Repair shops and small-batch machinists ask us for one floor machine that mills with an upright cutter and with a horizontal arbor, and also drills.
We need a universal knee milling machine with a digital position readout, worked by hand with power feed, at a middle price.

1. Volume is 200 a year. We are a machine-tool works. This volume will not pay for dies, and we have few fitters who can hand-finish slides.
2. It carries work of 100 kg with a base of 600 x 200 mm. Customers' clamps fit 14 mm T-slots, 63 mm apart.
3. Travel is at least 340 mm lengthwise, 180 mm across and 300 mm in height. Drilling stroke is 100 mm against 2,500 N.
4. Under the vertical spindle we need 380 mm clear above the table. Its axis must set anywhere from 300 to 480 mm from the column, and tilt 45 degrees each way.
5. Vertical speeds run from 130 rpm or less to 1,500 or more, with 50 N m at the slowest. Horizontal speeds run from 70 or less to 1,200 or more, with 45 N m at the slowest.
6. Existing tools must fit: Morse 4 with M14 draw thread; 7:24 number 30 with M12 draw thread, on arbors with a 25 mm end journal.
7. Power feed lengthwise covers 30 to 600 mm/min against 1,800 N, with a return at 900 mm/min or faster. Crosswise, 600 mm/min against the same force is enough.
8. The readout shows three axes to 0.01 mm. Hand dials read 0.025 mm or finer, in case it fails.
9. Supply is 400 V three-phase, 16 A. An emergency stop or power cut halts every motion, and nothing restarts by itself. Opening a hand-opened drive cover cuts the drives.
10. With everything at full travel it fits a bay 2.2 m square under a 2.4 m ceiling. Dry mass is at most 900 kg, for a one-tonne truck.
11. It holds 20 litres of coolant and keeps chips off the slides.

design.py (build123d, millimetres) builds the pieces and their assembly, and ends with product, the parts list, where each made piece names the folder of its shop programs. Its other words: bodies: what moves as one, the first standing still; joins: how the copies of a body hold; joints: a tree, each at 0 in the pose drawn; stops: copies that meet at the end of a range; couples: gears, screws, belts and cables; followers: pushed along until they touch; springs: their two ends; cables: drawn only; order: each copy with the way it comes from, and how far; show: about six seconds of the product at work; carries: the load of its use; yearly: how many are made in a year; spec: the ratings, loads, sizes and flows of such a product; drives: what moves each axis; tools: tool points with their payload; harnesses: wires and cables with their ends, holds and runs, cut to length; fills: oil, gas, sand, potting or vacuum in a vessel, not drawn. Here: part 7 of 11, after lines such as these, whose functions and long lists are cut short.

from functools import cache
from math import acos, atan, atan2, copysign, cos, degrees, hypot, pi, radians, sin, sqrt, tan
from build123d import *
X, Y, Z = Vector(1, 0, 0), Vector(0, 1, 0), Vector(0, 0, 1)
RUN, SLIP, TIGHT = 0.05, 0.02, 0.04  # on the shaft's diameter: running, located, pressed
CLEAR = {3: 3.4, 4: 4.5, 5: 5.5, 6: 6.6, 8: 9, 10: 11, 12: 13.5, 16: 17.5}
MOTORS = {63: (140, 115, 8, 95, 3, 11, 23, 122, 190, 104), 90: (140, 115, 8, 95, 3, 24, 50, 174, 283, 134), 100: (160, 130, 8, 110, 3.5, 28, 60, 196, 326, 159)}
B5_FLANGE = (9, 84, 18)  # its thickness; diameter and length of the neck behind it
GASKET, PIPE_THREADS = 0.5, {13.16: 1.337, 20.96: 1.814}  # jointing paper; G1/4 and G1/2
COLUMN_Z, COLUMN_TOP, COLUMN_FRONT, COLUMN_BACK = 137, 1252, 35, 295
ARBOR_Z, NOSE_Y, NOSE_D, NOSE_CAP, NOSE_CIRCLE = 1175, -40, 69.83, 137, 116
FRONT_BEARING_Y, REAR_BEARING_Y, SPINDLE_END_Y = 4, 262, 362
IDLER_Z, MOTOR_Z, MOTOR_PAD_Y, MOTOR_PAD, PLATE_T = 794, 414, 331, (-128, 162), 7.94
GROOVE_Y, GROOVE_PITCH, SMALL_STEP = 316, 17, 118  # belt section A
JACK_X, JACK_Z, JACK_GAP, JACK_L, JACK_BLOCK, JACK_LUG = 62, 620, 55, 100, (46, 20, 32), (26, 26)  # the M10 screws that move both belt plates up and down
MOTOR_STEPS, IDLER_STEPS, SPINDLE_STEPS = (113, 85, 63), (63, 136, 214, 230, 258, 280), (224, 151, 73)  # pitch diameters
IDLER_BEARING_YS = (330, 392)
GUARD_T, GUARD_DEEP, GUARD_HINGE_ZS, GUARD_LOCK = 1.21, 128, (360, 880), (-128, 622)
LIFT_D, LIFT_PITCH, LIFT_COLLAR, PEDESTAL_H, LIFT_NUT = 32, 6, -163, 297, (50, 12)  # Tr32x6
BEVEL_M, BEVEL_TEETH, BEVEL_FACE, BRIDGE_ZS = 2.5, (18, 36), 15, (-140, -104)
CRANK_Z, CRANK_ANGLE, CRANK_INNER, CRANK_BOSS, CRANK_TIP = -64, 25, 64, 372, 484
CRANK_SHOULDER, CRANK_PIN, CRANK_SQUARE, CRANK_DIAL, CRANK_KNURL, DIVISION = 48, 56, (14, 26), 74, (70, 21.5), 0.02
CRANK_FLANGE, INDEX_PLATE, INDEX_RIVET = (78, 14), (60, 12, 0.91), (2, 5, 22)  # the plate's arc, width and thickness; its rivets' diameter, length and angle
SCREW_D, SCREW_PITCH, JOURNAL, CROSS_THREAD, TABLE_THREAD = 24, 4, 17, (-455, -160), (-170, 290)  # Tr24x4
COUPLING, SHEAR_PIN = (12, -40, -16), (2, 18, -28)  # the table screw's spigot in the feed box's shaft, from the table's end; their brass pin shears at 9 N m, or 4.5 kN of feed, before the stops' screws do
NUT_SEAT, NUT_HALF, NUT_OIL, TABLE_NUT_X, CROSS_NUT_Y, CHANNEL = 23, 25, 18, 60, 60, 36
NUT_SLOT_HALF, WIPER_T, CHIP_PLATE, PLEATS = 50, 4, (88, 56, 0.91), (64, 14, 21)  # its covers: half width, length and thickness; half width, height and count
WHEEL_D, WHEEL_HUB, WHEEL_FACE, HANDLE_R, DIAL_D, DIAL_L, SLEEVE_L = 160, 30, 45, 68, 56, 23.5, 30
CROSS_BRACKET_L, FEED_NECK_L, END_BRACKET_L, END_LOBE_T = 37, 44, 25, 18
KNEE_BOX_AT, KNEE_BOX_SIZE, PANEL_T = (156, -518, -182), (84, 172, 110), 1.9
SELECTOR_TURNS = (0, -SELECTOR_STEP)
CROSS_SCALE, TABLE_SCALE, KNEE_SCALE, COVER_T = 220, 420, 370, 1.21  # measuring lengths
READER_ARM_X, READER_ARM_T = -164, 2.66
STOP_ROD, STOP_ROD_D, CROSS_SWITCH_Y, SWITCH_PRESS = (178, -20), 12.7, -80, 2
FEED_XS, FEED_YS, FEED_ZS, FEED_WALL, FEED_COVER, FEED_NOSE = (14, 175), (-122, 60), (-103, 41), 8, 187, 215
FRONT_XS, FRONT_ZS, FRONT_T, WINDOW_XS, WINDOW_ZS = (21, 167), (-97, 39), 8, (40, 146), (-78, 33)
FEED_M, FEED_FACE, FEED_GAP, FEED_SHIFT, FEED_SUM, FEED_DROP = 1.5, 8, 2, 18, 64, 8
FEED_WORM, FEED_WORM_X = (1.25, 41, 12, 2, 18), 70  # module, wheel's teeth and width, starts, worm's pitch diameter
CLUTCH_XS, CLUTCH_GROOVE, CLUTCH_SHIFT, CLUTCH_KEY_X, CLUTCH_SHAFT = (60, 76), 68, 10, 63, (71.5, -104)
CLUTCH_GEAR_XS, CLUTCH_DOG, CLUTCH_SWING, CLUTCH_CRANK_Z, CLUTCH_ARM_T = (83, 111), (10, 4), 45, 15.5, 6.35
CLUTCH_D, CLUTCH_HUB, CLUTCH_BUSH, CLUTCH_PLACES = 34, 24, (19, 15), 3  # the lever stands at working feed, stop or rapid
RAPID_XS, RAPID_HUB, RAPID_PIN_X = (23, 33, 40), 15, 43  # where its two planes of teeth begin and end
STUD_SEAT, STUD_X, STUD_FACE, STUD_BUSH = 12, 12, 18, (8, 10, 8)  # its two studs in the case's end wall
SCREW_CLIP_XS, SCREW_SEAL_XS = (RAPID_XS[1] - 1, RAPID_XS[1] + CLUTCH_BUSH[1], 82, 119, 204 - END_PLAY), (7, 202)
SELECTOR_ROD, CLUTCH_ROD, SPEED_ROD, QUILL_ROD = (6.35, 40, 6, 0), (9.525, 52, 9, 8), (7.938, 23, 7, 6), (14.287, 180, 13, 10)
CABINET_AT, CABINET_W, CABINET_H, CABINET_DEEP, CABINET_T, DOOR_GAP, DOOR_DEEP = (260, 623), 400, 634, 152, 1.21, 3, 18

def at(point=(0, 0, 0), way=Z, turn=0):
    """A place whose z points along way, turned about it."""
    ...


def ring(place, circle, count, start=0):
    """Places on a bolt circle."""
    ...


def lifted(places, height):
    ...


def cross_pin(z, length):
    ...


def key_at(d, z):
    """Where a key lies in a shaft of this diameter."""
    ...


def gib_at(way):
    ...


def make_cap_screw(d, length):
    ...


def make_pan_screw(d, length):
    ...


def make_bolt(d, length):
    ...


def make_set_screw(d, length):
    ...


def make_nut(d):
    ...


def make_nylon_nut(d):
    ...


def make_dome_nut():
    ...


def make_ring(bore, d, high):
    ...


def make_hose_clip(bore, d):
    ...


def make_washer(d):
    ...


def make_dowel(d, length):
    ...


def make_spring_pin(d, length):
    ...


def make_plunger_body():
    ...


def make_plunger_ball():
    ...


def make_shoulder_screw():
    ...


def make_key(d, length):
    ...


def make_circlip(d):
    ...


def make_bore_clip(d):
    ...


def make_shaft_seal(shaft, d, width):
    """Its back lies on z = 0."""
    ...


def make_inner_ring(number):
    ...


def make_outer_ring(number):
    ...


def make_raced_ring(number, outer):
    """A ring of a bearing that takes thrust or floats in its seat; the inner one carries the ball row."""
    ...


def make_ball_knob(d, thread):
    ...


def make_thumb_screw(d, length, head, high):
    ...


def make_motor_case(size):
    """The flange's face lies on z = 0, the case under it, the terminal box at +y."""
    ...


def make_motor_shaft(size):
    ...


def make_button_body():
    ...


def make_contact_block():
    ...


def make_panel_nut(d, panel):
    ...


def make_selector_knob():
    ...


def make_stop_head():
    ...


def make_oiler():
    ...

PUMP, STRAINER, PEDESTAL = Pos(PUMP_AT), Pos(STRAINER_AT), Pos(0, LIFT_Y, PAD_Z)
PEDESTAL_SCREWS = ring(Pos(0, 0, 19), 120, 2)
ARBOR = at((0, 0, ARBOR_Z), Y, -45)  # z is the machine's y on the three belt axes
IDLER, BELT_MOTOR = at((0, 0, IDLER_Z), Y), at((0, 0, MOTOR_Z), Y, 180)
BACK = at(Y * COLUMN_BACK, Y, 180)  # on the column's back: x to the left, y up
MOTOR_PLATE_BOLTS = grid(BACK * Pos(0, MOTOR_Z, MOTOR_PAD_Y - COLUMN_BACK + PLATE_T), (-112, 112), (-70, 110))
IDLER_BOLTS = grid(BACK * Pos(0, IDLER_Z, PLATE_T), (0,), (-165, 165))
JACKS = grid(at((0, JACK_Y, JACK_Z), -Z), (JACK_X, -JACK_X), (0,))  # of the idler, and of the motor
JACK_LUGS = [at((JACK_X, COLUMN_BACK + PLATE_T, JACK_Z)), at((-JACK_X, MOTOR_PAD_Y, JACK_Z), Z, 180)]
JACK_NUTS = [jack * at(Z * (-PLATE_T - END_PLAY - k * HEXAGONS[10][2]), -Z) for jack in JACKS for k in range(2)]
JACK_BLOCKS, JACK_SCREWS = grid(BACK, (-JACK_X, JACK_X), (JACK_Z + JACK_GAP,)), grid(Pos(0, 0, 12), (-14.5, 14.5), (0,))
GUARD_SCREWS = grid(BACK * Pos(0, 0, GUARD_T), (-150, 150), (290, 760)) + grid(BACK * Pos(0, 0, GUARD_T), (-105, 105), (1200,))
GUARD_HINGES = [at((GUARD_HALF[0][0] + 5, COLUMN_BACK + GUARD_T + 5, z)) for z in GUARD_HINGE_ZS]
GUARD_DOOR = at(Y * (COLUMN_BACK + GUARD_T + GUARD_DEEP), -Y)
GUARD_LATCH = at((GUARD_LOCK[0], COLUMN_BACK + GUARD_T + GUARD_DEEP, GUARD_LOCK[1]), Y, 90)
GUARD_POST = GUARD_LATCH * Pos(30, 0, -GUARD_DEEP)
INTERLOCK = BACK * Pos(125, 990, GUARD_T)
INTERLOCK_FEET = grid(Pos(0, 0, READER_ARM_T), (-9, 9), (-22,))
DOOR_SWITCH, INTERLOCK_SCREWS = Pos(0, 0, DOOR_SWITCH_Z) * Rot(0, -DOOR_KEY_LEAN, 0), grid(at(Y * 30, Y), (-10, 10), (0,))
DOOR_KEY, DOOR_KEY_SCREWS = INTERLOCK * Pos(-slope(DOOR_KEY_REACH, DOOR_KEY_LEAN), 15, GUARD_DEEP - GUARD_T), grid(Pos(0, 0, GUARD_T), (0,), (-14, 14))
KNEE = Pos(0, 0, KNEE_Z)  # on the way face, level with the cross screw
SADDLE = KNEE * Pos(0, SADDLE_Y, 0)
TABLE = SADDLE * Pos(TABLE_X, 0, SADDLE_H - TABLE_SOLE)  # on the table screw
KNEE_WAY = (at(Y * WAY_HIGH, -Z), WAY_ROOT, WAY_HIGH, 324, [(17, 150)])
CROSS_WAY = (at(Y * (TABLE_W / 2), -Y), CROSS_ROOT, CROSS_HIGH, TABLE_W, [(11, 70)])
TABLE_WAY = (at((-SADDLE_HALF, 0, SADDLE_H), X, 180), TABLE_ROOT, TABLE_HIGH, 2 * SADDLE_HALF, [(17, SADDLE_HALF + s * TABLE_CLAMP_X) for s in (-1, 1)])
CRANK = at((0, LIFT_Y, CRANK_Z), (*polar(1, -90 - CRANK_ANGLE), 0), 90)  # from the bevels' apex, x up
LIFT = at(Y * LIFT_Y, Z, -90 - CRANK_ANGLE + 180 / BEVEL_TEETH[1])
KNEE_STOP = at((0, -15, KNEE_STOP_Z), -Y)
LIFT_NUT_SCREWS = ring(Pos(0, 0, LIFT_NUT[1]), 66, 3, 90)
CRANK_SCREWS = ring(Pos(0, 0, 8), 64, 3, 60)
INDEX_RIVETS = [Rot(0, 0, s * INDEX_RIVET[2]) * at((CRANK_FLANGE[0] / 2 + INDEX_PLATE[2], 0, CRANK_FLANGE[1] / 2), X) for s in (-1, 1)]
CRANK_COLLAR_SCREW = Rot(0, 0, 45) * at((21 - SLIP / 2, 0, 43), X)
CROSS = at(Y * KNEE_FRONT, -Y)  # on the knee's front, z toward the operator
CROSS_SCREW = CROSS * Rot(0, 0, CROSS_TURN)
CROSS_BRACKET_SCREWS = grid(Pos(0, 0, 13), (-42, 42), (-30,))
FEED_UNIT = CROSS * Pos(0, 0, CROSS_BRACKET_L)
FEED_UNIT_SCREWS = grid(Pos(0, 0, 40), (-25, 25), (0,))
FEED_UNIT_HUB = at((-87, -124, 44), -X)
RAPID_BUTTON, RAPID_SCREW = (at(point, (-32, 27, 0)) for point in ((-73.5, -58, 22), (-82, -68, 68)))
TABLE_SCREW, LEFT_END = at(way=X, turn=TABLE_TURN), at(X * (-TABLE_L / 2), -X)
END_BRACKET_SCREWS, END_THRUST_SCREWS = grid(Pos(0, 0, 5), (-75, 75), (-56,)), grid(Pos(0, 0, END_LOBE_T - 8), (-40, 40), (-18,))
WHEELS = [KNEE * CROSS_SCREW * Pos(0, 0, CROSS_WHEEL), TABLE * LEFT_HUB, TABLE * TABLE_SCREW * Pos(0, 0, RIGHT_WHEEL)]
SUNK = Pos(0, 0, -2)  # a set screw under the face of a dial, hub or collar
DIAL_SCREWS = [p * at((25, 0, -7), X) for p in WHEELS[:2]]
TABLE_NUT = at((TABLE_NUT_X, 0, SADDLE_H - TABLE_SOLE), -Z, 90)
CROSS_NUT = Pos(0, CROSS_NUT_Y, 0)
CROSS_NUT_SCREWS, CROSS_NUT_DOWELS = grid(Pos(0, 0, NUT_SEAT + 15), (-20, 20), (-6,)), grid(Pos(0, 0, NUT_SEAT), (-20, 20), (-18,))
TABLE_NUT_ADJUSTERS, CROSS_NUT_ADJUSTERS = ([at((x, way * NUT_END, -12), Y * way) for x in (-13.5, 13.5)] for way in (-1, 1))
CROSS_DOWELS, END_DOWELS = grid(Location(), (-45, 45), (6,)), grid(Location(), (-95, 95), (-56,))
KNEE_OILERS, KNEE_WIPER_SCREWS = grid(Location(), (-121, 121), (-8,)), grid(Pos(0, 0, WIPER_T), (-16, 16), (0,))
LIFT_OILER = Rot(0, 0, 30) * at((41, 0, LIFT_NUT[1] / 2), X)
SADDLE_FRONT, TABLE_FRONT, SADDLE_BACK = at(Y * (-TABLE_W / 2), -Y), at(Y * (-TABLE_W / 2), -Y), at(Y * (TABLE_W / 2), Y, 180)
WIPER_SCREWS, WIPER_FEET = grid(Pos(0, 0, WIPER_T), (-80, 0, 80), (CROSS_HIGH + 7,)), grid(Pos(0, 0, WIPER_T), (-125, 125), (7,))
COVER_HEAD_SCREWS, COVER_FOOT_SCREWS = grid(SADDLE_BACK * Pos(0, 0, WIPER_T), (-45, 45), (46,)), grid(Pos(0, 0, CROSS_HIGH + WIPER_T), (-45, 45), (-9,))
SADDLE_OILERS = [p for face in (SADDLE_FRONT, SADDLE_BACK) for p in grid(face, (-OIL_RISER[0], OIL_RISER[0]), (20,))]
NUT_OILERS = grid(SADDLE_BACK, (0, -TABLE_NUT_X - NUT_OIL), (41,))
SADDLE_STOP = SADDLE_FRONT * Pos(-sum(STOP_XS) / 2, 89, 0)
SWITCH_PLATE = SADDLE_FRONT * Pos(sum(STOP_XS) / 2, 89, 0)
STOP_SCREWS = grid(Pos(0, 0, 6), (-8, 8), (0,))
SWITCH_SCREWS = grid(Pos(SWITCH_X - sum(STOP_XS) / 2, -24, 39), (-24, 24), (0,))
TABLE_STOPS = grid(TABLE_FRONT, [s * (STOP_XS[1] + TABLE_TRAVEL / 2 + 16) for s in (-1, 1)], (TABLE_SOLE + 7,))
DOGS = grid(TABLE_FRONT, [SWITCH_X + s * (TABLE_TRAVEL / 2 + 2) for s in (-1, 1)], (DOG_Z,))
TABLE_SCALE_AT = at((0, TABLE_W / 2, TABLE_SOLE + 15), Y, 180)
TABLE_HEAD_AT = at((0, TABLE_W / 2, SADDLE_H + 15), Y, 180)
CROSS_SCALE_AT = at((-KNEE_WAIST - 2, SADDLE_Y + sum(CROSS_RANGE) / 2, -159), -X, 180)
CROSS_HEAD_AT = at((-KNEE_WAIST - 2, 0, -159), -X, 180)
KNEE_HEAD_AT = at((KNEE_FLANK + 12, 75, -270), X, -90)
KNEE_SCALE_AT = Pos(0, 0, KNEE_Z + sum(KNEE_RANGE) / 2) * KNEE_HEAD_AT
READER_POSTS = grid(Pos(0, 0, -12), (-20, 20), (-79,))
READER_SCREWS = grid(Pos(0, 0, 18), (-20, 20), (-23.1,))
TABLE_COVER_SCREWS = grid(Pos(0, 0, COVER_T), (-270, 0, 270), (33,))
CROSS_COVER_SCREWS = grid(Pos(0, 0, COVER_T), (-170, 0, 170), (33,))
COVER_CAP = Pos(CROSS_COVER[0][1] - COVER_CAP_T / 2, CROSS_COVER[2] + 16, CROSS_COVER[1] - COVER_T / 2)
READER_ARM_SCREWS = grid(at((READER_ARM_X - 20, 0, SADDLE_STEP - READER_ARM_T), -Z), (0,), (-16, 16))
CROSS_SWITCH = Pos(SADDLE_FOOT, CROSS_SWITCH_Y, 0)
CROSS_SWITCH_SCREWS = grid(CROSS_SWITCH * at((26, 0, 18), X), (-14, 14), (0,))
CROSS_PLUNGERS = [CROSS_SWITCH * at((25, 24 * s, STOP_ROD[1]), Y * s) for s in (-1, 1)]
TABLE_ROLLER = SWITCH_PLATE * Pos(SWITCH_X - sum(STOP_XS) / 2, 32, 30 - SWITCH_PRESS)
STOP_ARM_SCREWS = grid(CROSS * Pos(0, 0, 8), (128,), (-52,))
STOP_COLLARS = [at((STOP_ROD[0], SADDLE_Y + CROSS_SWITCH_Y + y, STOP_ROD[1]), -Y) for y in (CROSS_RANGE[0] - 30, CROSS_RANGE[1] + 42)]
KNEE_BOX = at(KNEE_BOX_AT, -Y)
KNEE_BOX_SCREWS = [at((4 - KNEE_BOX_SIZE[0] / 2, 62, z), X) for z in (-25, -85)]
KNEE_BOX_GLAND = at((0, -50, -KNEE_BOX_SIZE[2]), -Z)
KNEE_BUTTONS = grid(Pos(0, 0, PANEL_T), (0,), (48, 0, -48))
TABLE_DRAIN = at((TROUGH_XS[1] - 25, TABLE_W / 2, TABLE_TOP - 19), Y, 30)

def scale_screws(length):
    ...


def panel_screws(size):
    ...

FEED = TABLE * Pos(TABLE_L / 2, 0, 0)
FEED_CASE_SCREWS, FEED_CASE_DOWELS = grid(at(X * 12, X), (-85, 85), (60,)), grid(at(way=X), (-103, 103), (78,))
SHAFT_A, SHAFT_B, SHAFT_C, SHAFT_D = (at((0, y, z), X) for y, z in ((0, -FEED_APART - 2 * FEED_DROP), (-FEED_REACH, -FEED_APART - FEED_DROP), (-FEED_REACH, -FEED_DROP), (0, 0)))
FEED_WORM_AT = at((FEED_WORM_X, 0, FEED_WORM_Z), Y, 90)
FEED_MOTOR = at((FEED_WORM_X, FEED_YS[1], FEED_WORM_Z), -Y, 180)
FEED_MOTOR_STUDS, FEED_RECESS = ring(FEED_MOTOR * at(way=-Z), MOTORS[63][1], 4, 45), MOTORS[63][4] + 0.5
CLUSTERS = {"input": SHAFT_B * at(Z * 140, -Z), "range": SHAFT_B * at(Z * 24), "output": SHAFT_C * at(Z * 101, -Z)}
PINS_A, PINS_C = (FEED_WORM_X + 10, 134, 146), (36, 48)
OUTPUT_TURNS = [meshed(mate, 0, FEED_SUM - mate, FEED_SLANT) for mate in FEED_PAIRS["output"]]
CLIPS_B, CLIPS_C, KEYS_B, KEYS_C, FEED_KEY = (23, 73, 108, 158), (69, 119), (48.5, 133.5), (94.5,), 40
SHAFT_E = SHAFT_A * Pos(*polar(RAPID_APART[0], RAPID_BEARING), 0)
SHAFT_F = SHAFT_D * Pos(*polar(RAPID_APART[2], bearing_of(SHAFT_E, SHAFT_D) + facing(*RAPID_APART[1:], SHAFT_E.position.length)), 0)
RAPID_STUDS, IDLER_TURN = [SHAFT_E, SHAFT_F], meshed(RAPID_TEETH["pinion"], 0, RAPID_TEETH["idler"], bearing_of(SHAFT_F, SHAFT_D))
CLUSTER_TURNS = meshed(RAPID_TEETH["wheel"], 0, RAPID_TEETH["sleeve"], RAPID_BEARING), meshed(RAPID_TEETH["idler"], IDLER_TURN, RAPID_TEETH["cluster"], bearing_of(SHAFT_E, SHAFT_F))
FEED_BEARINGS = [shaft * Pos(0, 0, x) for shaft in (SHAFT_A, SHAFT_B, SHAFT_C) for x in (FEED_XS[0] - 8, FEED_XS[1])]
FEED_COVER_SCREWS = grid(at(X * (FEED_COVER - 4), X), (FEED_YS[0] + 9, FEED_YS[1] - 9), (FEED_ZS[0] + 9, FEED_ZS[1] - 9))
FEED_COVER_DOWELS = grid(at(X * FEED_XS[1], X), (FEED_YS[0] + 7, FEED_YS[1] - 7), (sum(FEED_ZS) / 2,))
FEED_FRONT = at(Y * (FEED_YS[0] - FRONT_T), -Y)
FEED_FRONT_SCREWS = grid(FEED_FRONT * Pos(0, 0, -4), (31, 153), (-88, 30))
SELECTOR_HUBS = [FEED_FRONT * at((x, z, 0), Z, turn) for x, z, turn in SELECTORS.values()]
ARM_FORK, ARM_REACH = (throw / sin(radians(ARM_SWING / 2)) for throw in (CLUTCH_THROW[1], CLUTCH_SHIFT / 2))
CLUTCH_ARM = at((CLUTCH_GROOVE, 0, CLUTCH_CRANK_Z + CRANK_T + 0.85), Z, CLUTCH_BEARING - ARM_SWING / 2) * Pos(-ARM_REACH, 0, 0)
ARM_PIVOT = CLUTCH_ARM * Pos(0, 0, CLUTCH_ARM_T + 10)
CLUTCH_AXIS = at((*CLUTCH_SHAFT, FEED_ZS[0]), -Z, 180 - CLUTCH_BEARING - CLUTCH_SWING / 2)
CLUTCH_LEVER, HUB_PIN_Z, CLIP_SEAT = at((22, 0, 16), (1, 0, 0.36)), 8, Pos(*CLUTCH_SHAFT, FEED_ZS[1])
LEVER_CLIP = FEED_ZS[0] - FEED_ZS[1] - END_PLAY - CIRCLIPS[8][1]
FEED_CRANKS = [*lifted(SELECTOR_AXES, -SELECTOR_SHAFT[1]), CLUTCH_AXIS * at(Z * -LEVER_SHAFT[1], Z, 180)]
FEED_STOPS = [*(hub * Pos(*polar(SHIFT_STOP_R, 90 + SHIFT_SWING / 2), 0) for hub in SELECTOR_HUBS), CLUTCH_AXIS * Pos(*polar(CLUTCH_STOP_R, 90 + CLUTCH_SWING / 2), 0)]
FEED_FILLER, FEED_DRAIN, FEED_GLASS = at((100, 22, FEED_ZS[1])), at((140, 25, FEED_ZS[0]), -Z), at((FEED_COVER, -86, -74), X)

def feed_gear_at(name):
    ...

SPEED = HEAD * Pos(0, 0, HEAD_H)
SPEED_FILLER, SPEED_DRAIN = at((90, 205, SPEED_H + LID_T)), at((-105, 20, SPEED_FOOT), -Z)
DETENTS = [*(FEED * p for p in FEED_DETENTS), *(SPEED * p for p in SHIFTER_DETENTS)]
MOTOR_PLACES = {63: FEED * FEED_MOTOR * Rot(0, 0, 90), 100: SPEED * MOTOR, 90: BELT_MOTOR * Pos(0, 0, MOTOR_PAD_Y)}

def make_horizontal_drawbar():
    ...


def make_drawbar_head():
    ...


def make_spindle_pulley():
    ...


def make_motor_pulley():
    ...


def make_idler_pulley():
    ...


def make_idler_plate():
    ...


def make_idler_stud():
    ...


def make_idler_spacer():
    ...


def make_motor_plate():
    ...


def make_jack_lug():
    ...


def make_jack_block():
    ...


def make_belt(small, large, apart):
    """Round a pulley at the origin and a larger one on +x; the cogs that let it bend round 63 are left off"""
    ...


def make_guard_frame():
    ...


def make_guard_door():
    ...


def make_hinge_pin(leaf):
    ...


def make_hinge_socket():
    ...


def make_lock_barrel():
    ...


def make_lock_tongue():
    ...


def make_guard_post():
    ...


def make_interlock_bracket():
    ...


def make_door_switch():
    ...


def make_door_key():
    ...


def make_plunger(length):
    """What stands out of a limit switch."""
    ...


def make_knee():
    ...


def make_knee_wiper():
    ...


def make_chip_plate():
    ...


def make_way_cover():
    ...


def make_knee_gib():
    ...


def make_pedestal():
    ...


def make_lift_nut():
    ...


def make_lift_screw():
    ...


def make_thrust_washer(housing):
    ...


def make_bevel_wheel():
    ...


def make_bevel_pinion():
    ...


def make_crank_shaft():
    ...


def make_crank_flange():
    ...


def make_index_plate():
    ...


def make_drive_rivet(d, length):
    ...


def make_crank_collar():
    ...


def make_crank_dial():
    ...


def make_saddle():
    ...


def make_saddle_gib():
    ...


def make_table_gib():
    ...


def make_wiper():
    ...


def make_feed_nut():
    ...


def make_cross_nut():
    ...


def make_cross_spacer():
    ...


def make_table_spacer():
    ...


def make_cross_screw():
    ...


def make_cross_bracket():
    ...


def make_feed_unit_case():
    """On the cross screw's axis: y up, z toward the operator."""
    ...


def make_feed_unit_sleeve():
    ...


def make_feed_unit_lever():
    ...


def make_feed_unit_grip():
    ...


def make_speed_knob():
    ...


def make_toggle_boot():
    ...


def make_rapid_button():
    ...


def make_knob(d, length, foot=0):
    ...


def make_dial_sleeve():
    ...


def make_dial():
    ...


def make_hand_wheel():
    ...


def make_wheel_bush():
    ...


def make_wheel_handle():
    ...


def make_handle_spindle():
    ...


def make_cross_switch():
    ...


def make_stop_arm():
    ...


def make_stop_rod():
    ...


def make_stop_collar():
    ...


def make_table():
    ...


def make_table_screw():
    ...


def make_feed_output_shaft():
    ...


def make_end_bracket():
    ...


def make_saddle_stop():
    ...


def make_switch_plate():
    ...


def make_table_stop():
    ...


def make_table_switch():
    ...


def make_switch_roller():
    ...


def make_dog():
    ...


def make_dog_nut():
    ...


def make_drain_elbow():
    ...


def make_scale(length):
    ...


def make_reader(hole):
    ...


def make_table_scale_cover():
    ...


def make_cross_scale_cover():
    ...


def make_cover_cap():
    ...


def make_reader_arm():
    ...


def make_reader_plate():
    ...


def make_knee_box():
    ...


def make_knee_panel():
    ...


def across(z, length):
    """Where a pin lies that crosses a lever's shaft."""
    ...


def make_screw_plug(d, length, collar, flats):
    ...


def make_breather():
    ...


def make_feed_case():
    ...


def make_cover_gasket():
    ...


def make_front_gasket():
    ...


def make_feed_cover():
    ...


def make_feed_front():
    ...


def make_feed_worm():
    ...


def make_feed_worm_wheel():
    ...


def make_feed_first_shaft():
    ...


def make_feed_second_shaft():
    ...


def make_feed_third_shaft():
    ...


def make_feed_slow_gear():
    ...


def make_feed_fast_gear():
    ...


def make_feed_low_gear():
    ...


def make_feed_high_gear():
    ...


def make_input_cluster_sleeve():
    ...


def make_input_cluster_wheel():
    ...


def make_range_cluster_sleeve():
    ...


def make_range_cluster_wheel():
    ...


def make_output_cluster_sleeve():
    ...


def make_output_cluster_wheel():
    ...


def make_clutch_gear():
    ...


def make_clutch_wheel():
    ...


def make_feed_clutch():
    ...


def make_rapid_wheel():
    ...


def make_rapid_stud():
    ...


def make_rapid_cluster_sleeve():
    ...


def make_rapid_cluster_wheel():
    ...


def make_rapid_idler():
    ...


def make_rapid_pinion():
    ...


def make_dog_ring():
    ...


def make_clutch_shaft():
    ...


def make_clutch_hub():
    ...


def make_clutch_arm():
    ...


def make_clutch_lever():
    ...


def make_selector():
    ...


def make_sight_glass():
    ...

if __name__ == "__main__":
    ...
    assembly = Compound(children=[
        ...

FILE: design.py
        ARBOR * Pos(0, 0, GROOVE_Y) * make_spindle_pulley(),  # Spindle pulley-1
        ARBOR * at((-27.49, 0, GROOVE_Y + 2 * GROOVE_PITCH), -X) * make_set_screw(8, 10),  # Set screw M8x10
        ARBOR * Pos(0, 0, SPINDLE_END_Y) * make_horizontal_drawbar(),  # Horizontal drawbar-1
        ARBOR * Pos(0, 0, SPINDLE_END_Y) * make_drawbar_head(),  # Drawbar head-1
        ARBOR * cross_pin(SPINDLE_END_Y + 7, 20) * make_spring_pin(4, 20),  # Spring pin 4x20
        IDLER * Pos(0, 0, COLUMN_BACK) * make_idler_plate(),  # Idler plate-1
        IDLER * Pos(0, 0, COLUMN_BACK) * make_idler_stud(),  # Idler stud-1
        *[p * make_bolt(10, 25) for p in IDLER_BOLTS],  # Bolt M10x25
        *[IDLER * Pos(0, 0, y) * make_inner_ring(6204) for y in IDLER_BEARING_YS],  # Idler inner ring
        *[IDLER * Pos(0, 0, y) * make_outer_ring(6204) for y in IDLER_BEARING_YS],  # Idler outer ring
        IDLER * Pos(0, 0, IDLER_BEARING_YS[0] + 14) * make_idler_spacer(),  # Idler spacer-1
        IDLER * Pos(0, 0, IDLER_BEARING_YS[1] + 14) * make_circlip(20),  # Circlip 20
        IDLER * Pos(0, 0, IDLER_BEARING_YS[1] + 14) * make_bore_clip(47),  # Idler bore clip-1
        IDLER * Pos(0, 0, GROOVE_Y) * make_idler_pulley(),  # Idler pulley-1
        BELT_MOTOR * Pos(0, 0, MOTOR_PAD_Y) * make_motor_plate(),  # Motor plate-1
        *[p * make_bolt(10, 25) for p in MOTOR_PLATE_BOLTS],  # Bolt M10x25
        *[p * make_jack_lug() for p in JACK_LUGS],  # Jack lug
        *[p * make_bolt(10, JACK_L) for p in JACKS],  # Jack screw
        *[p * make_nut(10) for p in JACK_NUTS],  # Jack nut

        *[p * make_jack_block() for p in JACK_BLOCKS],  # Jack block
        *[place * p * make_cap_screw(8, 25) for place in JACK_BLOCKS for p in JACK_SCREWS],  # Cap screw M8x25
        BELT_MOTOR * Pos(0, 0, MOTOR_PAD_Y) * make_motor_case(90),  # Belt motor case-1
        BELT_MOTOR * Pos(0, 0, MOTOR_PAD_Y) * make_motor_shaft(90),  # Belt motor shaft-1
        *[p * make_cap_screw(8, 20) for p in ring(BELT_MOTOR * Pos(0, 0, MOTOR_PAD_Y + PLATE_T), MOTORS[90][1], 4, 45)],  # Cap screw M8x20
        BELT_MOTOR * Pos(0, 0, GROOVE_Y + 3 * GROOVE_PITCH) * make_motor_pulley(),  # Motor pulley-1
        BELT_MOTOR * at((-22, 0, GROOVE_Y + 3 * GROOVE_PITCH - 15), -X) * make_set_screw(8, 10),  # Set screw M8x10
        at((0, GROOVE_Y, IDLER_Z), Y, -90) * make_belt(IDLER_STEPS[0], SPINDLE_STEPS[0], ARBOR_Z - IDLER_Z),  # Upper belt-1
        at((0, GROOVE_Y + 5 * GROOVE_PITCH, MOTOR_Z), Y, -90) * make_belt(MOTOR_STEPS[2], IDLER_STEPS[5], IDLER_Z - MOTOR_Z),  # Lower belt-1
        BACK * make_guard_frame(),  # Guard frame-1
        *[p * make_pan_screw(5, 10) for p in GUARD_SCREWS],  # Pan screw M5x10
        *[p * make_hinge_pin(5) for p in GUARD_HINGES],  # Guard hinge pin
        GUARD_POST * make_guard_post(),  # Guard post-1
        INTERLOCK * make_interlock_bracket(),  # Interlock bracket-1
        *[INTERLOCK * p * make_cap_screw(5, 16) for p in INTERLOCK_FEET],  # Cap screw M5x16
        INTERLOCK * DOOR_SWITCH * make_door_switch(),  # Door switch-1
        DOOR_KEY * make_door_key(),  # Door key-1
        *[DOOR_KEY * p * make_pan_screw(4, 10) for p in DOOR_KEY_SCREWS],  # Pan screw M4x10
        *[INTERLOCK * DOOR_SWITCH * p * make_cap_screw(4, 35) for p in INTERLOCK_SCREWS],  # Cap screw M4x35
        GUARD_DOOR * make_guard_door(),  # Guard door-1
        *[p * make_hinge_socket() for p in GUARD_HINGES],  # Hinge socket
        GUARD_LATCH * make_lock_barrel(),  # Lock barrel
        GUARD_LATCH * make_panel_nut(20, GUARD_T),  # Ring nut
        GUARD_LATCH * make_lock_tongue(),  # Lock tongue
        PEDESTAL * make_pedestal(),  # Pedestal-1
        *[PEDESTAL * p * make_washer(10) for p in PEDESTAL_SCREWS],  # Pedestal washer
        *[PEDESTAL * p * make_cap_screw(10, 40) for p in lifted(PEDESTAL_SCREWS, 2)],  # Pedestal screw
        PEDESTAL * Pos(0, 0, PEDESTAL_H) * make_lift_nut(),  # Lift nut-1
        *[PEDESTAL * p * make_cap_screw(6, 25) for p in lifted(LIFT_NUT_SCREWS, PEDESTAL_H)],  # Lift nut screw
        PEDESTAL * Pos(0, 0, PEDESTAL_H) * LIFT_OILER * make_oiler(),  # Ball oiler
        KNEE * make_knee(),  # Knee-1
        KNEE * gib_at(KNEE_WAY) * make_knee_gib(),  # Knee gib-1
        *[KNEE * p * make_oiler() for p in KNEE_OILERS],  # Ball oiler
        *[KNEE * p * make_knee_wiper() for p in KNEE_OILERS],  # Knee wiper
        *[KNEE * place * p * make_pan_screw(4, 12) for place in KNEE_OILERS for p in KNEE_WIPER_SCREWS],  # Pan screw M4x12
        KNEE * make_way_cover(),  # Way cover-1
        *[KNEE * p * make_pan_screw(4, 12) for p in COVER_FOOT_SCREWS],  # Pan screw M4x12
        *[SADDLE * p * make_pan_screw(4, 12) for p in COVER_HEAD_SCREWS],  # Pan screw M4x12
        SADDLE * SADDLE_FRONT * make_chip_plate(),  # Chip plate-1
        KNEE * LIFT * make_lift_screw(),  # Lift screw-1
        KNEE * KNEE_STOP * make_set_screw(12, 25),  # Knee stop screw-1
        KNEE * LIFT * at(Z * BRIDGE_ZS[0], -Z) * make_thrust_washer(True),  # Thrust housing washer-1
        KNEE * LIFT * at(Z * BRIDGE_ZS[0], -Z) * make_thrust_washer(False),  # Thrust shaft washer-1
        KNEE * LIFT * Pos(0, 0, BRIDGE_ZS[1] - 15) * make_inner_ring(6205),  # Bearing 6205 inner ring
        KNEE * LIFT * Pos(0, 0, BRIDGE_ZS[1] - 15) * make_outer_ring(6205),  # Bearing 6205 outer ring
        KNEE * LIFT * key_at(20, CRANK_Z - 30) * make_key(20, 14),  # Bevel key-1
        KNEE * LIFT * Pos(0, 0, CRANK_Z) * make_bevel_wheel(),  # Bevel wheel-1
        KNEE * LIFT * Pos(0, 0, CRANK_Z - 20) * make_washer(12),  # Washer M12
        KNEE * LIFT * Pos(0, 0, CRANK_Z - 17.5) * make_nylon_nut(12),  # Bevel nut-1
        KNEE * CRANK * make_crank_shaft(),  # Crank shaft-1
        KNEE * CRANK * at(way=-Z) * make_bevel_pinion(),  # Bevel pinion-1
        KNEE * CRANK * cross_pin(CRANK_PIN, 30) * make_dowel(5, 30),  # Bevel pin-1
        *[KNEE * CRANK * Pos(0, 0, s) * make_inner_ring(6205) for s in (CRANK_INNER, CRANK_BOSS - 15)],  # Bearing 6205 inner ring
        *[KNEE * CRANK * Pos(0, 0, s) * make_outer_ring(6205) for s in (CRANK_INNER, CRANK_BOSS - 15)],  # Bearing 6205 outer ring
        KNEE * CRANK * Pos(0, 0, CRANK_BOSS) * make_crank_flange(),  # Crank flange-1
        KNEE * CRANK * Pos(0, 0, CRANK_BOSS) * make_index_plate(),  # Index plate-1
        *[KNEE * CRANK * Pos(0, 0, CRANK_BOSS) * p * make_drive_rivet(*INDEX_RIVET[:2]) for p in INDEX_RIVETS],  # Index rivet
        *[KNEE * CRANK * p * make_cap_screw(5, 16) for p in lifted(CRANK_SCREWS, CRANK_BOSS)],  # Cap screw M5x16
        KNEE * CRANK * Pos(0, 0, CRANK_BOSS) * make_crank_collar(),  # Crank collar-1
        KNEE * CRANK * Pos(0, 0, CRANK_BOSS) * CRANK_COLLAR_SCREW * make_set_screw(8, 10),  # Set screw M8x10
        KNEE * CRANK * Pos(0, 0, CRANK_BOSS + 14.5) * make_crank_dial(),  # Crank dial-1
        KNEE * CRANK * at((42, 0, CRANK_BOSS + 30.5), X) * make_thumb_screw(5, 20, 20, 10),  # Crank dial screw-1
        SADDLE * make_saddle(),  # Saddle-1
        SADDLE * gib_at(CROSS_WAY) * make_saddle_gib(),  # Saddle gib-1
        SADDLE * gib_at(TABLE_WAY) * make_table_gib(),  # Table gib-1
        *[SADDLE * face * make_wiper() for face in (SADDLE_FRONT, SADDLE_BACK)],  # Wiper
        *[SADDLE * face * p * make_pan_screw(4, 12) for face in (SADDLE_FRONT * Pos(0, 0, CHIP_PLATE[2]), SADDLE_BACK) for p in WIPER_SCREWS],  # Pan screw M4x12
        *[SADDLE * face * p * make_pan_screw(4, 12) for face in (SADDLE_FRONT, SADDLE_BACK) for p in WIPER_FEET],  # Pan screw M4x12
        *[SADDLE * p * make_oiler() for p in SADDLE_OILERS + NUT_OILERS],  # Ball oiler
        SADDLE * TABLE_NUT * make_feed_nut(),  # Feed nut-1
        SADDLE * TABLE_NUT * Pos(0, 0, NUT_SEAT + 17) * make_cap_screw(8, 20),  # Cap screw M8x20
        SADDLE * CROSS_NUT * make_cross_nut(),  # Cross nut-1
        *[SADDLE * CROSS_NUT * p * make_cap_screw(8, 30) for p in CROSS_NUT_SCREWS],  # Cap screw M8x30
        *[SADDLE * CROSS_NUT * p * make_dowel(6, 30) for p in lifted(CROSS_NUT_DOWELS, -11)],  # Pin 6x30
        *[SADDLE * nut * p * make_cap_screw(5, 20) for nut, places in ((TABLE_NUT, TABLE_NUT_ADJUSTERS), (CROSS_NUT, CROSS_NUT_ADJUSTERS)) for p in places],  # Backlash screw
        KNEE * CROSS_SCREW * make_cross_screw(),  # Cross screw-1
        KNEE * CROSS * make_cross_bracket(),  # Cross bracket-1
        *[KNEE * CROSS * p * make_cap_screw(8, 25) for p in CROSS_BRACKET_SCREWS],  # Cap screw M8x25
        *[KNEE * CROSS * p * make_dowel(6, 30) for p in lifted(CROSS_DOWELS, -11)],  # Pin 6x30
        KNEE * CROSS * Pos(0, 0, 10) * make_cross_spacer(),  # Cross spacer-1
        *[KNEE * CROSS * Pos(0, 0, s) * make_raced_ring(7003, False) for s in (0, CROSS_BRACKET_L - 10)],  # Bearing 7003 inner ring
        *[KNEE * CROSS * Pos(0, 0, s) * make_raced_ring(7003, True) for s in (0, CROSS_BRACKET_L - 10)],  # Bearing 7003 outer ring
        KNEE * CROSS_SCREW * key_at(JOURNAL, CROSS_BRACKET_L + FEED_NECK_L / 2) * make_key(JOURNAL, 20),  # Wheel key
        KNEE * FEED_UNIT * make_feed_unit_case(),  # Feed unit case-1
        KNEE * CROSS_SCREW * Pos(0, 0, CROSS_BRACKET_L) * make_feed_unit_sleeve(),  # Feed unit sleeve-1
        KNEE * FEED_UNIT * at((-8, -205, 44), -Y) * make_knob(97, 29),  # Feed unit cap-1
        KNEE * FEED_UNIT * FEED_UNIT_HUB * make_feed_unit_lever(),  # Feed unit lever-1
        KNEE * FEED_UNIT * FEED_UNIT_HUB * at((0, -15, 10), (-0.08, -0.87, 0.48)) * Pos(0, 0, 62) * make_feed_unit_grip(),  # Feed unit grip-1
        KNEE * FEED_UNIT * FEED_UNIT_HUB * Pos(0, 0, 19) * make_speed_knob(),  # Feed unit speed knob-1
        KNEE * FEED_UNIT * at((-86.5, -174, 68), -X) * make_toggle_boot(),  # Feed unit switch-1
        KNEE * FEED_UNIT * RAPID_BUTTON * make_rapid_button(),  # Feed unit rapid button-1
        KNEE * FEED_UNIT * Pos(34, -181, 92) * make_knob(16, 4),  # Feed unit lamp-1
        TABLE * make_table(),  # Table-1
        TABLE * TABLE_SCREW * make_table_screw(),  # Table screw-1
        FEED * TABLE_SCREW * make_feed_output_shaft(),  # Feed output shaft-1
        FEED * TABLE_SCREW * cross_pin(SHEAR_PIN[2], SHEAR_PIN[1]) * make_dowel(SHEAR_PIN[0] + TIGHT, SHEAR_PIN[1]),  # Shear pin-1
        TABLE * LEFT_END * make_end_bracket(),  # End bracket-1
        *[TABLE * LEFT_END * p * make_cap_screw(8, 20) for p in END_BRACKET_SCREWS],  # Cap screw M8x20
        *[TABLE * LEFT_END * p * make_cap_screw(8, 25) for p in END_THRUST_SCREWS],  # Cap screw M8x25
        *[TABLE * LEFT_END * p * make_dowel(6, 20) for p in lifted(END_DOWELS, -11)],  # Pin 6x20
        TABLE * LEFT_END * Pos(0, 0, 10) * make_table_spacer(),  # Table spacer-1
        *[TABLE * LEFT_END * Pos(0, 0, s) * make_raced_ring(7003, False) for s in (0, END_BRACKET_L - 10)],  # Bearing 7003 inner ring
        *[TABLE * LEFT_END * Pos(0, 0, s) * make_raced_ring(7003, True) for s in (0, END_BRACKET_L - 10)],  # Bearing 7003 outer ring
        *[p * make_dial_sleeve() for p in WHEELS],  # Dial sleeve
        *[p * make_dial() for p in WHEELS[:2]],  # Dial
        *[p * SUNK * make_set_screw(5, 6) for p in DIAL_SCREWS],  # Set screw M5x6
        *[p * key_at(JOURNAL, 14) * make_key(JOURNAL, 20) for p in WHEELS],  # Wheel key
        *[p * make_wheel_bush() for p in WHEELS],  # Wheel bush
        *[p * make_hand_wheel() for p in WHEELS],  # Hand wheel
        *[p * Pos(HANDLE_R, 0, WHEEL_FACE) * make_wheel_handle() for p in WHEELS],  # Wheel handle
        *[p * Pos(HANDLE_R, 0, WHEEL_FACE) * make_handle_spindle() for p in WHEELS],  # Handle spindle
        *[p * make_washer(12) for p in lifted(WHEELS, WHEEL_HUB)],  # Washer M12
        *[p * make_dome_nut() for p in lifted(WHEELS, WHEEL_HUB + 2.5)],  # Wheel nut
        SADDLE * SADDLE_STOP * make_saddle_stop(),  # Saddle stop-1
        SADDLE * SWITCH_PLATE * make_switch_plate(),  # Switch plate-1
        *[SADDLE * place * p * make_cap_screw(5, 16) for place in (SADDLE_STOP, SWITCH_PLATE) for p in STOP_SCREWS],  # Cap screw M5x16
        SADDLE * SWITCH_PLATE * make_table_switch(),  # Table limit switch-1
        SADDLE * TABLE_ROLLER * make_switch_roller(),  # Table switch roller-1
        *[SADDLE * SWITCH_PLATE * p * make_cap_screw(4, 35) for p in SWITCH_SCREWS],  # Cap screw M4x35
        *[TABLE * p * make_table_stop() for p in TABLE_STOPS],  # Table stop
        *[TABLE * place * p * make_cap_screw(5, 16) for place in TABLE_STOPS for p in STOP_SCREWS],  # Cap screw M5x16
        *[TABLE * p * make_dog() for p in DOGS],  # Dog
        *[TABLE * p * make_dog_nut() for p in DOGS],  # Dog nut
        *[TABLE * p * make_cap_screw(6, 20) for p in lifted(DOGS, 10)],  # Cap screw M6x20
        TABLE * TABLE_DRAIN * make_drain_elbow(),  # Drain elbow-1
        TABLE * TABLE_DRAIN * at((22, 0, 15), X) * make_hose_clip(15, 22),  # Drain hose clip-1
        SADDLE * CROSS_SWITCH * make_cross_switch(),  # Cross limit switch-1
        *[SADDLE * p * make_plunger(6 + SWITCH_PRESS) for p in CROSS_PLUNGERS],  # Cross switch plunger
        *[SADDLE * p * make_cap_screw(4, 35) for p in CROSS_SWITCH_SCREWS],  # Cap screw M4x35
        KNEE * STOP_ARM_SCREWS[0] * Pos(0, 0, -8) * make_stop_arm(),  # Stop arm-1
        KNEE * STOP_ARM_SCREWS[0] * make_cap_screw(8, 20),  # Cap screw M8x20
        KNEE * CROSS * Pos(*STOP_ROD, 0) * make_stop_rod(),  # Stop rod-1
        *[KNEE * p * make_stop_collar() for p in STOP_COLLARS],  # Stop collar
        *[KNEE * p * at((STOP_ROD_D / 2 + 8, 0, 6), X) * SUNK * make_set_screw(5, 6) for p in STOP_COLLARS],  # Set screw M5x6
        TABLE * TABLE_SCALE_AT * make_scale(TABLE_SCALE),  # Table scale-1
        *[TABLE * TABLE_SCALE_AT * p * make_cap_screw(4, 25) for p in scale_screws(TABLE_SCALE)],  # Cap screw M4x25
        SADDLE * TABLE_HEAD_AT * make_reader(CLEAR[4]),  # Table reader-1
        *[SADDLE * TABLE_HEAD_AT * p * make_cap_screw(4, 25) for p in READER_SCREWS],  # Cap screw M4x25
        TABLE * TABLE_SCALE_AT * make_table_scale_cover(),  # Table scale cover-1
        *[TABLE * TABLE_SCALE_AT * p * make_pan_screw(4, 10) for p in TABLE_COVER_SCREWS],  # Pan screw M4x10
        KNEE * CROSS_SCALE_AT * make_scale(CROSS_SCALE),  # Cross scale-1
        *[KNEE * CROSS_SCALE_AT * p * make_cap_screw(4, 25) for p in scale_screws(CROSS_SCALE)],  # Cap screw M4x25
        SADDLE * CROSS_HEAD_AT * make_reader(4),  # Cross reader-1
        SADDLE * make_reader_arm(),  # Reader arm-1
        *[SADDLE * p * make_cap_screw(5, 16) for p in READER_ARM_SCREWS],  # Cap screw M5x16
        *[SADDLE * CROSS_HEAD_AT * p * make_ring(4.3, 8, 30) for p in READER_SCREWS],  # Reader spacer
        *[SADDLE * CROSS_HEAD_AT * p * make_cap_screw(4, 45) for p in lifted(READER_SCREWS, 30 + READER_ARM_T)],  # Cap screw M4x45
        KNEE * CROSS_SCALE_AT * make_cross_scale_cover(),  # Cross scale cover-1
        *[KNEE * CROSS_SCALE_AT * p * make_pan_screw(4, 10) for p in CROSS_COVER_SCREWS],  # Pan screw M4x10
        KNEE * CROSS_SCALE_AT * COVER_CAP * make_cover_cap(),  # Cover cap-1
        KNEE * CROSS_SCALE_AT * COVER_CAP * Pos(0, 0, COVER_T) * make_pan_screw(4, 10),  # Pan screw M4x10
        KNEE_SCALE_AT * make_scale(KNEE_SCALE),  # Knee scale-1
        *[KNEE_SCALE_AT * p * make_cap_screw(4, 25) for p in scale_screws(KNEE_SCALE)],  # Cap screw M4x25
        KNEE * KNEE_HEAD_AT * make_reader(4),  # Knee reader-1
        *[KNEE * KNEE_HEAD_AT * p * make_ring(4.3, 8, 30) for p in READER_POSTS],  # Reader spacer
        KNEE * KNEE_HEAD_AT * Pos(0, 0, 18) * make_reader_plate(),  # Reader plate-1
        *[KNEE * KNEE_HEAD_AT * p * make_cap_screw(4, 45) for p in lifted(READER_POSTS, 30 + READER_ARM_T)],  # Cap screw M4x45
        *[KNEE * KNEE_HEAD_AT * p * make_cap_screw(4, 10) for p in lifted(READER_SCREWS, READER_ARM_T)],  # Cap screw M4x10
        KNEE * KNEE_BOX * make_knee_box(),  # Knee box-1
        *[KNEE * KNEE_BOX * p * make_cap_screw(6, 12) for p in KNEE_BOX_SCREWS],  # Cap screw M6x12
        KNEE * KNEE_BOX * KNEE_BOX_GLAND * Pos(0, 0, CABINET_T - 4) * make_panel_nut(20, CABINET_T),  # Ring nut
        KNEE * KNEE_BOX * make_knee_panel(),  # Knee panel-1
        *[KNEE * KNEE_BOX * p * make_pan_screw(4, 12) for p in panel_screws(KNEE_BOX_SIZE)],  # Pan screw M4x12
        *[KNEE * KNEE_BOX * p * make_button_body() for p in KNEE_BUTTONS[:2]],  # Selector switch
        *[KNEE * KNEE_BOX * p * Rot(0, 0, turn) * make_selector_knob() for p, turn in zip(KNEE_BUTTONS, SELECTOR_TURNS)],  # Selector switch knob
        KNEE * KNEE_BOX * KNEE_BUTTONS[2] * make_button_body(),  # Emergency stop-1
        KNEE * KNEE_BOX * KNEE_BUTTONS[2] * make_stop_head(),  # Emergency stop head-1
        *[KNEE * KNEE_BOX * p * make_panel_nut(22, PANEL_T) for p in KNEE_BUTTONS],  # Button nut
        *[KNEE * KNEE_BOX * p * make_contact_block() for p in KNEE_BUTTONS],  # Contact block
        *[KNEE * FEED_UNIT * p * make_cap_screw(6, 50) for p in FEED_UNIT_SCREWS],  # Feed unit screw
        FEED * make_feed_case(),  # Feed case-1
        *[FEED * p * make_cap_screw(10, 25) for p in FEED_CASE_SCREWS],  # Feed case screw
        *[FEED * p * make_dowel(6, 30) for p in lifted(FEED_CASE_DOWELS, -13)],  # Pin 6x30
        FEED * SHAFT_D * Pos(0, 0, FEED_XS[1] - GASKET) * make_cover_gasket(),  # Cover gasket-1
        *[FEED * p * make_dowel(6, 20) for p in lifted(FEED_COVER_DOWELS, -11)],  # Pin 6x20
        *[FEED * SHAFT_D * p * make_shaft_seal(JOURNAL, 30, 7) for p in (Location(), at(Z * SCREW_SEAL_XS[1], -Z))],  # Table screw seal
        FEED * FEED_MOTOR * Pos(0, 0, 4) * make_shaft_seal(22, 35, 7),  # Worm seal-1
        FEED * FEED_GLASS * make_sight_glass(),  # Sight glass
        FEED * FEED_FRONT * Pos(0, 0, -FRONT_T - GASKET) * make_front_gasket(),  # Front gasket-1
        FEED * make_feed_cover(),  # Feed cover-1
        *[FEED * p * make_cap_screw(6, 20) for p in FEED_COVER_SCREWS],  # Cap screw M6x20
        FEED * make_feed_front(),  # Feed front-1
        *[FEED * p * make_cap_screw(6, 12) for p in FEED_FRONT_SCREWS],  # Cap screw M6x12
        *[FEED * p * make_spring_pin(3, 10) for p in lifted(FEED_STOPS, -6)],  # Spring pin 3x10
        *[p * make_screw_plug(13.16, 8, 18, 13) for p in (FEED * FEED_DRAIN, SPEED * SPEED_DRAIN)],  # Drain plug
        *[p * make_breather() for p in (FEED * FEED_FILLER, SPEED * SPEED_FILLER)],  # Breather
        *[p * make_plunger_body() for p in DETENTS],  # Detent
        *[p * make_plunger_ball() for p in DETENTS],  # Detent ball
        MOTOR_PLACES[63] * make_motor_case(63),  # Feed motor case-1
        FEED * FEED_MOTOR * Rot(0, 0, 90) * make_motor_shaft(63),  # Feed motor shaft-1
        *[FEED * p * make_set_screw(8, 30) for p in lifted(FEED_MOTOR_STUDS, 18)],  # Feed motor stud
        *[FEED * p * make_nut(8) for p in lifted(FEED_MOTOR_STUDS, B5_FLANGE[0])],  # Nut M8
        FEED * FEED_WORM_AT * make_feed_worm(),  # Feed worm-1
        FEED * SHAFT_A * make_feed_first_shaft(),  # Feed first shaft-1
        FEED * SHAFT_A * at(Z * FEED_WORM_X, Z, 90) * make_feed_worm_wheel(),  # Feed worm wheel-1
        FEED * feed_gear_at("slow") * make_feed_slow_gear(),  # Feed slow gear-1
        FEED * feed_gear_at("fast") * make_feed_fast_gear(),  # Feed fast gear-1
        *[FEED * SHAFT_A * cross_pin(x, 20) * make_spring_pin(4, 20) for x in PINS_A],  # Spring pin 4x20
        FEED * SHAFT_B * make_feed_second_shaft(),  # Feed second shaft-1
        *[FEED * SHAFT_B * key_at(12, x) * make_key(12, FEED_KEY) for x in KEYS_B],  # Feed key
        *[FEED * SHAFT_B * Pos(0, 0, x) * make_circlip(12) for x in CLIPS_B],  # Feed circlip
        FEED * SHAFT_C * make_feed_third_shaft(),  # Feed third shaft-1
        FEED * feed_gear_at("low") * make_feed_low_gear(),  # Feed low gear-1
        FEED * feed_gear_at("high") * make_feed_high_gear(),  # Feed high gear-1
        *[FEED * SHAFT_C * cross_pin(x, 20) * make_spring_pin(4, 20) for x in PINS_C],  # Spring pin 4x20
        FEED * SHAFT_C * key_at(12, *KEYS_C) * make_key(12, FEED_KEY),  # Feed key
        *[FEED * SHAFT_C * Pos(0, 0, x) * make_circlip(12) for x in CLIPS_C],  # Feed circlip
        FEED * CLUSTERS["input"] * make_input_cluster_sleeve(),  # Input cluster sleeve-1

        FEED * CLUSTERS["input"] * make_input_cluster_wheel(),  # Input cluster wheel-1
        FEED * CLUSTERS["range"] * make_range_cluster_sleeve(),  # Range cluster sleeve-1
        FEED * CLUSTERS["range"] * make_range_cluster_wheel(),  # Range cluster wheel-1
        FEED * CLUSTERS["output"] * make_output_cluster_sleeve(),  # Output cluster sleeve-1
        FEED * CLUSTERS["output"] * make_output_cluster_wheel(),  # Output cluster wheel-1
        *[FEED * p * make_raced_ring(6000, False) for p in FEED_BEARINGS],  # Feed inner ring
        *[FEED * p * make_raced_ring(6000, True) for p in FEED_BEARINGS],  # Feed outer ring
        FEED * SHAFT_D * Pos(0, 0, FEED_NOSE - 10) * make_inner_ring(6003),  # Nose inner ring-1
        FEED * SHAFT_D * Pos(0, 0, FEED_NOSE - 10) * make_outer_ring(6003),  # Nose outer ring-1
        FEED * SHAFT_D * Pos(0, 0, SCREW_SEAL_XS[0]) * make_raced_ring(61803, False),  # Output inner ring-1
        FEED * SHAFT_D * Pos(0, 0, SCREW_SEAL_XS[0]) * make_raced_ring(61803, True),  # Output outer ring-1
        *[FEED * SHAFT_D * Pos(0, 0, x) * make_circlip(JOURNAL) for x in SCREW_CLIP_XS],  # Table screw circlip
        FEED * TABLE_SCREW * key_at(JOURNAL, CLUTCH_KEY_X) * make_key(JOURNAL, 25),  # Clutch key-1
        FEED * TABLE_SCREW * make_feed_clutch(),  # Feed clutch-1
        FEED * SHAFT_D * Rot(0, 0, OUTPUT_TURNS[1]) * make_clutch_gear(),  # Clutch gear-1
        *[FEED * SHAFT_D * Pos(0, 0, x) * make_ring(JOURNAL + RUN, CLUTCH_BUSH[0] + TIGHT, CLUTCH_BUSH[1]) for x in (CLUTCH_GEAR_XS[0] + 0.5, CLUTCH_GEAR_XS[1] - 7.5, RAPID_XS[1])],  # Clutch gear bush
        FEED * SHAFT_D * at(Z * CLUTCH_GEAR_XS[1], Z, OUTPUT_TURNS[0]) * make_clutch_wheel(),  # Clutch wheel-1
        FEED * SHAFT_A * make_rapid_wheel(),  # Rapid wheel-1
        FEED * SHAFT_A * cross_pin(RAPID_PIN_X, 20) * make_spring_pin(4, 20),  # Spring pin 4x20
        *[FEED * p * make_rapid_stud() for p in RAPID_STUDS],  # Rapid stud
        *[FEED * p * make_circlip(STUD_BUSH[0]) for p in lifted(RAPID_STUDS, RAPID_XS[2])],  # Circlip 8
        *[FEED * p * Pos(0, 0, x) * make_ring(STUD_BUSH[0], STUD_BUSH[1] + TIGHT, STUD_BUSH[2]) for p in RAPID_STUDS for x in (RAPID_XS[0], RAPID_XS[2] - STUD_BUSH[2])],  # Rapid bush
        FEED * SHAFT_E * Rot(0, 0, CLUSTER_TURNS[0]) * make_rapid_cluster_sleeve(),  # Rapid cluster sleeve-1
        FEED * SHAFT_E * Rot(0, 0, CLUSTER_TURNS[1]) * make_rapid_cluster_wheel(),  # Rapid cluster wheel-1
        FEED * SHAFT_F * Rot(0, 0, IDLER_TURN) * make_rapid_idler(),  # Rapid idler-1
        FEED * SHAFT_D * make_rapid_pinion(),  # Rapid pinion-1
        FEED * TABLE_SCREW * make_dog_ring(),  # Dog ring-1
        FEED * CLUTCH_AXIS * make_clutch_shaft(),  # Clutch shaft-1
        FEED * CLUTCH_AXIS * Pos(0, 0, LEVER_CLIP) * make_circlip(8),  # Circlip 8
        FEED * CLUTCH_AXIS * make_clutch_hub(),  # Clutch hub-1
        FEED * CLUTCH_AXIS * across(HUB_PIN_Z, 30) * make_spring_pin(4, 30),  # Spring pin 4x30
        FEED * CLUTCH_ARM * make_clutch_arm(),  # Clutch arm-1
        FEED * ARM_PIVOT * make_shoulder_screw(),  # Clutch arm pivot-1
        *[FEED * p * make_dowel(6, 18) for p in (CLUTCH_ARM * Pos(ARM_REACH, 0, -12.5), FEED_CRANKS[3] * Pos(FEED_SHIFT, 0, -7))],  # Clutch pin
        FEED * CLUTCH_AXIS * CLUTCH_LEVER * make_clutch_lever(),  # Clutch lever-1
        FEED * CLUTCH_AXIS * CLUTCH_LEVER * Pos(0, 0, CLUTCH_ROD[1]) * make_ball_knob(32, 8),  # Clutch knob-1
        *[FEED * p * make_selector() for p in SELECTOR_HUBS],  # Selector
